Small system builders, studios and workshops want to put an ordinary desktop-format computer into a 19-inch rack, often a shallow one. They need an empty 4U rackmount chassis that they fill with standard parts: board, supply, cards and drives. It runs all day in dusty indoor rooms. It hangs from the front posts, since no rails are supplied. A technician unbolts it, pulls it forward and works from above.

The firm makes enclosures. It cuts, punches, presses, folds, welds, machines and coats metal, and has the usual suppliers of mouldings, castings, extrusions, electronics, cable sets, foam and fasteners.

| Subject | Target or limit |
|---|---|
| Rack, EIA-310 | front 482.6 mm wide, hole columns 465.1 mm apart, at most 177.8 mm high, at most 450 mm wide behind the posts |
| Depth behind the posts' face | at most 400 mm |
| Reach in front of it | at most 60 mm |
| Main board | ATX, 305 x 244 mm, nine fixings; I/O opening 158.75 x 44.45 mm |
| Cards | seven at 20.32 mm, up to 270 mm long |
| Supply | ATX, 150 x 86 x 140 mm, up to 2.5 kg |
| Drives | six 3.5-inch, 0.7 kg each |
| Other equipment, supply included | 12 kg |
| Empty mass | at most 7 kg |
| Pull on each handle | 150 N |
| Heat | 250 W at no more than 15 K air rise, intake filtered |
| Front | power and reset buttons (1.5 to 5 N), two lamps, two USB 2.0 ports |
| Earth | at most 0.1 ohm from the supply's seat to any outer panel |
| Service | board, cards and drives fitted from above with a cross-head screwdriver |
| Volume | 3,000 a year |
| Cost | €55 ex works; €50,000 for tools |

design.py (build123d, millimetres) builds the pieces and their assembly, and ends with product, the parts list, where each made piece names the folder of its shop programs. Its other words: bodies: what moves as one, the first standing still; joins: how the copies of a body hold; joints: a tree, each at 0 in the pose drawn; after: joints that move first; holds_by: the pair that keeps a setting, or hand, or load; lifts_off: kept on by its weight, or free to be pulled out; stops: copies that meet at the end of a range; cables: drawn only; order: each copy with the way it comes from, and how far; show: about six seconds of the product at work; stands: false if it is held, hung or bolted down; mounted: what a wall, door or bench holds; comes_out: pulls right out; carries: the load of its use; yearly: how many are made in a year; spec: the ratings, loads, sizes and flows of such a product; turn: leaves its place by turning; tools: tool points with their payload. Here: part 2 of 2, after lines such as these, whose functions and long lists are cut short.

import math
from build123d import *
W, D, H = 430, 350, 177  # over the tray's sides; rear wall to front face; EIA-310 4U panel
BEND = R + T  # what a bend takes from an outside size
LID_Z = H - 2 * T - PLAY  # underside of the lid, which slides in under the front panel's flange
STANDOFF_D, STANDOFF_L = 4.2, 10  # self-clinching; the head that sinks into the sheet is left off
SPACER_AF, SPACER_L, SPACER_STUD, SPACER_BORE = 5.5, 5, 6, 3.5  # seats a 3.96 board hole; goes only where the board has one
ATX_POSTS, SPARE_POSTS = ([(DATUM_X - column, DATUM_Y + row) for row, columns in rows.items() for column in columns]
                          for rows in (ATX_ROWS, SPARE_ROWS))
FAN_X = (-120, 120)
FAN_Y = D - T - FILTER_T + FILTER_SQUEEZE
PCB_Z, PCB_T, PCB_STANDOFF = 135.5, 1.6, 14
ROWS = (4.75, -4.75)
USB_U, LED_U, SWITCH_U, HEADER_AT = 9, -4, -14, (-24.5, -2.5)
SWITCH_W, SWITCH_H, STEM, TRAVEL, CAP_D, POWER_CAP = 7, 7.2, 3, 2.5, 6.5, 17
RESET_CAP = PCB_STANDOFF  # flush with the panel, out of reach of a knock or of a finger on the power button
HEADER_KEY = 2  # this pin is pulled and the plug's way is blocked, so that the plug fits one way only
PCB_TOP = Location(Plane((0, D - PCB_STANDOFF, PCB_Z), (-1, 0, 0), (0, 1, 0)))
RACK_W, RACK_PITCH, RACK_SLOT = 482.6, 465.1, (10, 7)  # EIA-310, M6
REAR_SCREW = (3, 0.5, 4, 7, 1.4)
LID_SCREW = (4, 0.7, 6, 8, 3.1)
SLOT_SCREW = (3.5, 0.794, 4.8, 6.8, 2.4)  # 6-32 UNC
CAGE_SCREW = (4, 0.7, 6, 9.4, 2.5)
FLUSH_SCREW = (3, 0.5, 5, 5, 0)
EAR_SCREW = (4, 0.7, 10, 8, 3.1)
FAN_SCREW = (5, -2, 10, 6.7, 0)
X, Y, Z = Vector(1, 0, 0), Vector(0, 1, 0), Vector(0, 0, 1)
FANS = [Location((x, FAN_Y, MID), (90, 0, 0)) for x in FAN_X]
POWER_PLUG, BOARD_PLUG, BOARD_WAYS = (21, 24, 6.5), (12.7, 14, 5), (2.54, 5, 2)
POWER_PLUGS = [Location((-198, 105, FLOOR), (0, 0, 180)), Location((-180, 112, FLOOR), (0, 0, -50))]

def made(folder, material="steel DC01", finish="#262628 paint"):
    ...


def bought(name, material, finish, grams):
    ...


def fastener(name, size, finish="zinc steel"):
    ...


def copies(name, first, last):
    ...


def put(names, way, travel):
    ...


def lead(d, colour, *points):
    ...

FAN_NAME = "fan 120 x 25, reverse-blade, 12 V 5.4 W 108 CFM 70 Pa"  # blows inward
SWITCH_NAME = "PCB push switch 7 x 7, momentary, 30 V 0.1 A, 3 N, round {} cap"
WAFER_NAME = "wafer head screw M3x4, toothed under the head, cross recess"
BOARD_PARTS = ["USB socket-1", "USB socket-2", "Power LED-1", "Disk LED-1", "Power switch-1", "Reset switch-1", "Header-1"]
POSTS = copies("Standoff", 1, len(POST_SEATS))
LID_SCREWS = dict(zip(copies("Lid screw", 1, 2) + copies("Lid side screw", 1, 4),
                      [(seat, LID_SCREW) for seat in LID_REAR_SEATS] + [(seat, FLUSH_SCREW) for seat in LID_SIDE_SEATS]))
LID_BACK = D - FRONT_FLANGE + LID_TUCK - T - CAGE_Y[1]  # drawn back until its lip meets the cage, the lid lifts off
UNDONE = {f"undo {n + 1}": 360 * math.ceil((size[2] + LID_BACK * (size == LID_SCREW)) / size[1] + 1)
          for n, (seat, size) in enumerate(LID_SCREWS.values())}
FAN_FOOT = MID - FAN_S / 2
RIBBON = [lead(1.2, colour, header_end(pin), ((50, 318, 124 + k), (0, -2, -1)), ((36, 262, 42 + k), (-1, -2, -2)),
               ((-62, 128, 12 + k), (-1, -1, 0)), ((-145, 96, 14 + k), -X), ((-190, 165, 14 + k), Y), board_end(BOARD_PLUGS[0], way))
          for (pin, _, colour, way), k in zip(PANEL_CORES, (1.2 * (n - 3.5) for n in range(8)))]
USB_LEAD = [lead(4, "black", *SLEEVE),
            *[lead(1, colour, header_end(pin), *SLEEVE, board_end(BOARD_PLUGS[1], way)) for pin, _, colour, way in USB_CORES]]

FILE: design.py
FAN_LEADS = [lead(1.5, colour, ((x + k, FAN_Y - 5, FAN_FOOT), -Z), *[((u + k, y, z), way) for (u, y, z), way in route],
                  ((plug * Pos(pin, 0, POWER_PLUG[2] / 2)).position, plug.y_axis.direction))
             for x, plug, route in zip(FAN_X, POWER_PLUGS, ([((-150, 300, 10), (-1, -1, 0)), ((-196, 215, 22), -Y)],
                                                            [((112, 290, 6), (-1, -2, 0)), ((15, 198, 6), (-1, -1, 0)), ((-62, 118, 20), (-2, -1, 0)), ((-160, 88, 20), -X)]))
             for colour, k, pin in (("red", -0.8, -7.62), ("black", 0.8, -2.54))]

product = {
    "name": "4U rackmount ATX chassis",
    "yearly": 3000,
    "pieces": {
        "Tray": made("tray"),
        "Rear wall": made("rear_wall"),
        "Front panel": made("front_panel"),
        "Lid": made("lid"),
        "Supply plate": made("supply_plate"),
        "Rear module": made("rear_module"),

        "Slot cover": made("slot_cover", "galvanised steel DX51D", "zinc steel"),
        "Cable cover": made("cable_cover", "galvanised steel DX51D", "zinc steel"),
        "Ear": made("ear"),
        "Handle": made("handle", "ABS", "#303032 plastic"),
        "Dust filter": made("dust_filter", "foam", "black foam"),  # open-cell: air passes through it; drawn solid
        "Drive plate": made("drive_plate"),
        "Drive cradle": made("drive_cradle"),
        "Cage bracket": made("cage_bracket"),
        "Cage leg": made("cage_leg"),
        "Front board": made("front_board", "FR4", "green"),
        "Fan frame": bought(FAN_NAME, "pbt, glass-filled", "black plastic", 80),
        "Fan rotor": bought(FAN_NAME, "pbt, glass-filled", "dark grey plastic", 50),
        "USB socket": bought("USB 2.0 type A socket, upright, 5 V 1.5 A", "nickel-plated steel", "nickel", 1.8),
        "Power LED": bought("LED 3 mm green 2.1 V 10 mA 0.02 W, on a spacer", "epoxy", "green plastic", 0.3),  # both resistors are on the main board
        "Disk LED": bought("LED 3 mm red 1.9 V 10 mA 0.02 W, on a spacer", "epoxy", "red plastic", 0.3),
        "Reset switch": bought(SWITCH_NAME.format("black"), "pa66", "black plastic", 0.7),
        "Reset button": bought(SWITCH_NAME.format("black"), "pom", "black plastic", 0.3),
        "Power switch": bought(SWITCH_NAME.format("red"), "pa66", "black plastic", 0.7),
        "Power button": bought(SWITCH_NAME.format("red"), "pom", "#d8261c plastic", 0.3),
        "Header": bought(f"pin header 2x9, 2 mm pitch, angled, pin {HEADER_KEY} pulled", "brass and pbt", "black plastic", 0.8),
        "Harness plug": bought(f"crimp plug 2x9, 2 mm pitch, way {HEADER_KEY} blocked", "pbt", "black plastic", 1.5),
        "Fan plug": bought("drive power plug, 4 way, 5.08 pitch, 12 V", "pa66", "white plastic", 3),
        "Main board plug": bought("crimp plug 2x5, 2.54 pitch, way 10 blocked", "pbt", "black plastic", 1.5),  # front panel header
        "USB plug": bought("crimp plug 2x5, 2.54 pitch, way 9 blocked", "pbt", "black plastic", 1.5),  # USB 2.0 header
        "Standoff": {"bought": f"STANDOFF M3x{STANDOFF_L}", "finish": "blackened steel"},
        "Spacer": {**bought(f"male-female hexagon standoff M3 x {SPACER_L} + {SPACER_STUD}, {SPACER_AF} across flats", "steel", "blackened steel", 1.1),
                   "threads": [{"male": True, "d": 3, "pitch": 0.5, "from": [0, 0, 0], "to": [0, 0, -SPACER_STUD]},
                               {"male": False, "d": 3, "pitch": 0.5, "from": [0, 0, SPACER_L], "to": [0, 0, SPACER_L - SPACER_BORE]}]},
        "Blind standoff": {**bought(f"self-clinching standoff M3 x {PCB_STANDOFF}, blind", "steel", "#262628 paint", 1.2),
                           "threads": [{"male": False, "d": 3, "pitch": 0.5, "from": [0, 0, PCB_STANDOFF], "to": [0, 0, PCB_STANDOFF / 2]}]},
        "Clinch nut": {"bought": "CLINCH M3", "finish": "blackened steel"},
        "Side clinch nut": {"bought": "CLINCH M4", "finish": "blackened steel"},
        "Large clinch nut": {"bought": "CLINCH M4", "finish": "blackened steel"},
        "Rear screw": fastener(WAFER_NAME, REAR_SCREW),
        "Cradle screw": fastener(WAFER_NAME, REAR_SCREW),
        "Leg screw": fastener(WAFER_NAME, REAR_SCREW),
        "Lid screw": fastener("pan head screw M4x6, toothed under the head, cross recess", LID_SCREW),
        "Lid side screw": fastener("countersunk screw M3x5, small head, cross recess", FLUSH_SCREW, "blackened steel"),
        "Flush screw": fastener("countersunk screw M3x5, small head, cross recess", FLUSH_SCREW, "blackened steel"),
        "Slot screw": fastener("pan head screw 6-32 x 3/16, cross recess", SLOT_SCREW),
        "Cage screw": fastener("truss head screw M4x6, cross recess", CAGE_SCREW),
        "Board screw": {"bought": "ISO7045 M3x6", "finish": "zinc steel"},
        "Ear screw": fastener("pan head screw M4x10, class 8.8, toothed under the head, cross recess", EAR_SCREW, "blackened steel"),
        "Fan screw": fastener("thread-forming fan screw 5 x 10, countersunk, cross recess", FAN_SCREW, "blackened steel"),
    },
    "bodies": {"case": ["Tray-1"], "lid": ["Lid-1"], "rotor 1": ["Fan rotor-1"], "rotor 2": ["Fan rotor-2"],
               "power button": ["Power button-1"], "reset button": ["Reset button-1"], **{name: [name] for name in LID_SCREWS}},
    "joins": [*[[name, "Tray-1", "press"] for name in POSTS + copies("Side clinch nut", 1, 6)],
              *[[name, "Front panel-1", "press"] for name in copies("Blind standoff", 1, 2)],
              *[[name, "Rear module-1", "press"] for name in copies("Clinch nut", 1, 3)],
              *[[f"Large clinch nut-{2 * n + k}", sheet, "press"]
                for n, sheet in enumerate(("Rear wall-1", "Cage bracket-1", "Cage leg-1")) for k in (1, 2)],
              *[[name, "Front board-1", "solder"] for name in BOARD_PARTS],
              ["Harness plug-1", "Header-1", "press"]],  # plugged on and held by its contacts

    "joints": [
        *[{"name": f"fan {n + 1}", "type": "hinge", "on": "case", "moves": f"rotor {n + 1}", "at": place.position, "axis": Y}
          for n, place in enumerate(FANS)],
        *[{"name": name, "type": "slide", "on": "case", "moves": f"{name} button", "axis": -Y, "range": [0, TRAVEL],
           "at": (PCB_TOP * Pos(SWITCH_U, v, top)).position} for name, v, top in zip(("reset", "power"), ROWS, (RESET_CAP, POWER_CAP))],
        *[{"name": joint, "type": "screw", "on": "case", "moves": name, "at": seat.position, "axis": seat.z_axis.direction,
           "pitch": size[1], "range": [0, UNDONE[joint]], "comes_out": True} for joint, (name, (seat, size)) in zip(UNDONE, LID_SCREWS.items())],
        {"name": "lid", "type": "turn-slide", "on": "case", "moves": "lid", "at": [0, BEND + LID_BACK, LID_Z - BEND], "axis": -Y, "about": X,
         "range": {"slide": [0, LID_BACK], "turn": [0, 45]}, "lifts_off": True, "after": {**UNDONE, "lid.slide": LID_BACK}, "holds_by": "hand"},
    ],
    "stops": [{"joint": "lid.slide", "at": LID_BACK, "between": ["Lid-1", "Drive plate-1"]}],
    "cables": [*RIBBON, *USB_LEAD, *FAN_LEADS],
    "order": [
        put(["Tray-1"], Z, 10),
        put(POSTS, -Z, 20),
        put(copies("Side clinch nut", 1, 3), X, 10),
        put(copies("Side clinch nut", 4, 6), -X, 10),
        put(copies("Spacer", 1, len(ATX_POSTS)), Z, 20),
        {"group": "module", "steps": [
            put(["Rear module-1"], Z, 10),
            put(copies("Clinch nut", 1, 3), Y, 20),
            put(copies("Slot cover", 1, 6) + ["Cable cover-1"], Z, 130),
            put(copies("Slot screw", 1, 7), Z, 20)]},
        {"group": "rear", "steps": [
            put(["Rear wall-1"], Z, 10),
            put(copies("Large clinch nut", 1, 2), Y, 20),
            put(["@module"], Y, 30),
            put(["Supply plate-1"], Y, 30),
            put(copies("Rear screw", 1, 12), -Y, 10)]},
        put(["@rear"], -Y, 30),
        put(copies("Flush screw", 1, 2), -X, 10),
        put(copies("Flush screw", 3, 4), X, 10),
        put(copies("Flush screw", 5, 9), -Z, 10),
        {"group": "board", "steps": [
            put(["Front board-1"], Y, 10),
            put(["USB socket-1", "USB socket-2", "Power LED-1", "Disk LED-1", "Header-1"], Y, 20),
            put(["Power switch-1", "Power button-1"], Y, 25),
            put(["Reset switch-1", "Reset button-1"], Y, 25),
            put(["Harness plug-1"], X, 10)]},
        {"group": "front", "steps": [
            put(["Front panel-1"], Y, 10),
            put(copies("Blind standoff", 1, 2), Y, 20),  # clinched before the panel is coated
            put(copies("Dust filter", 1, 2), -Y, 25),
            put(["Fan frame-1", "Fan rotor-1"], -Y, 30),
            put(["Fan frame-2", "Fan rotor-2"], -Y, 30),
            put(copies("Fan screw", 1, 8), Y, 15),
            put(["@board"], -Y, 35),
            put(copies("Board screw", 1, 2), -Y, 30)]},
        put(["@front"], Y, 40),
        put(copies("Flush screw", 10, 12), -Z, 10),
        *[put(names, way, 30) for n, way in ((1, -X), (2, X))
          for names in ([f"Handle-{n}"], [f"Ear-{n}"], copies("Ear screw", 3 * n - 2, 3 * n))],
        put(copies("Fan plug", 1, 2) + ["Main board plug-1", "USB plug-1"], Z, 180),  # they come on their leads and lie loose
        {"group": "bracket", "steps": [put(["Cage bracket-1"], Z, 10), put(copies("Large clinch nut", 3, 4), -Z, 10)]},
        {"put": ["@bracket"], "path": [[10, 0, 0], [0, 0, 110]]},
        put(copies("Flush screw", 13, 15), -X, 10),
        {"group": "leg", "steps": [put(["Cage leg-1"], Z, 10), put(copies("Large clinch nut", 5, 6), -Z, 10)]},
        {"group": "cage", "steps": [
            put(["Drive cradle-1"], Z, 10),
            put(["Drive plate-1"], Z, 10),
            put(copies("Cradle screw", 1, 4), Z, 10),
            put(["@leg"], X, 30),
            put(copies("Cage screw", 3, 4), Z, 20)]},
        put(["@cage"], Z, 180),
        put(copies("Cage screw", 1, 2), Z, 20),
        put(copies("Leg screw", 1, 2), Z, 180),
        {"put": ["Lid-1"], "path": [[0, -LID_BACK, 0], [0, 0, 20]]},
        put(copies("Lid screw", 1, 2), -Y, 10),
        put(copies("Lid side screw", 1, 2), -X, 10),
        put(copies("Lid side screw", 3, 4), X, 10),
    ],
    "show": [{"move": UNDONE, "seconds": 1}, {"move": {"lid.slide": LID_BACK}, "seconds": 0.4}, {"move": {"lid.turn": 45}, "seconds": 1},
             {"move": {"power": TRAVEL}, "seconds": 0.3}, {"move": {"power": 0}, "light": True, "seconds": 0.3},
             {"move": {"fan 1": 2160, "fan 2": 2160}, "seconds": 3, "steady": True}],
    "stands": False,
    "mounted": ["Ear-1", "Ear-2"],
    "carries": [{"on": ["Tray-1"], "newtons": 120}, {"on": ["Drive plate-1"], "newtons": 42}],
    "spec": {
        "size": [RACK_W, None, H], "grams": 6200, "volts": 12, "watts": 11,  # the two fans
        "mates": [["Ear-1", "rack 19 4U"], ["Slot cover-1", "PCIe bracket"], ["Front panel-1", "fan 120 seat"],
                  ["Rear module-1", "fan 60 seat"], ["Drive cradle-1", "drive 3.5 bay"]],
        "swap": {"pull": [0, 1, 0], "grip": "Handle-1", "tools": True},
        "air": {"in": [0, 1, 0], "watts": 250, "rise": 15},  # the heat of what the user fits
    },
}
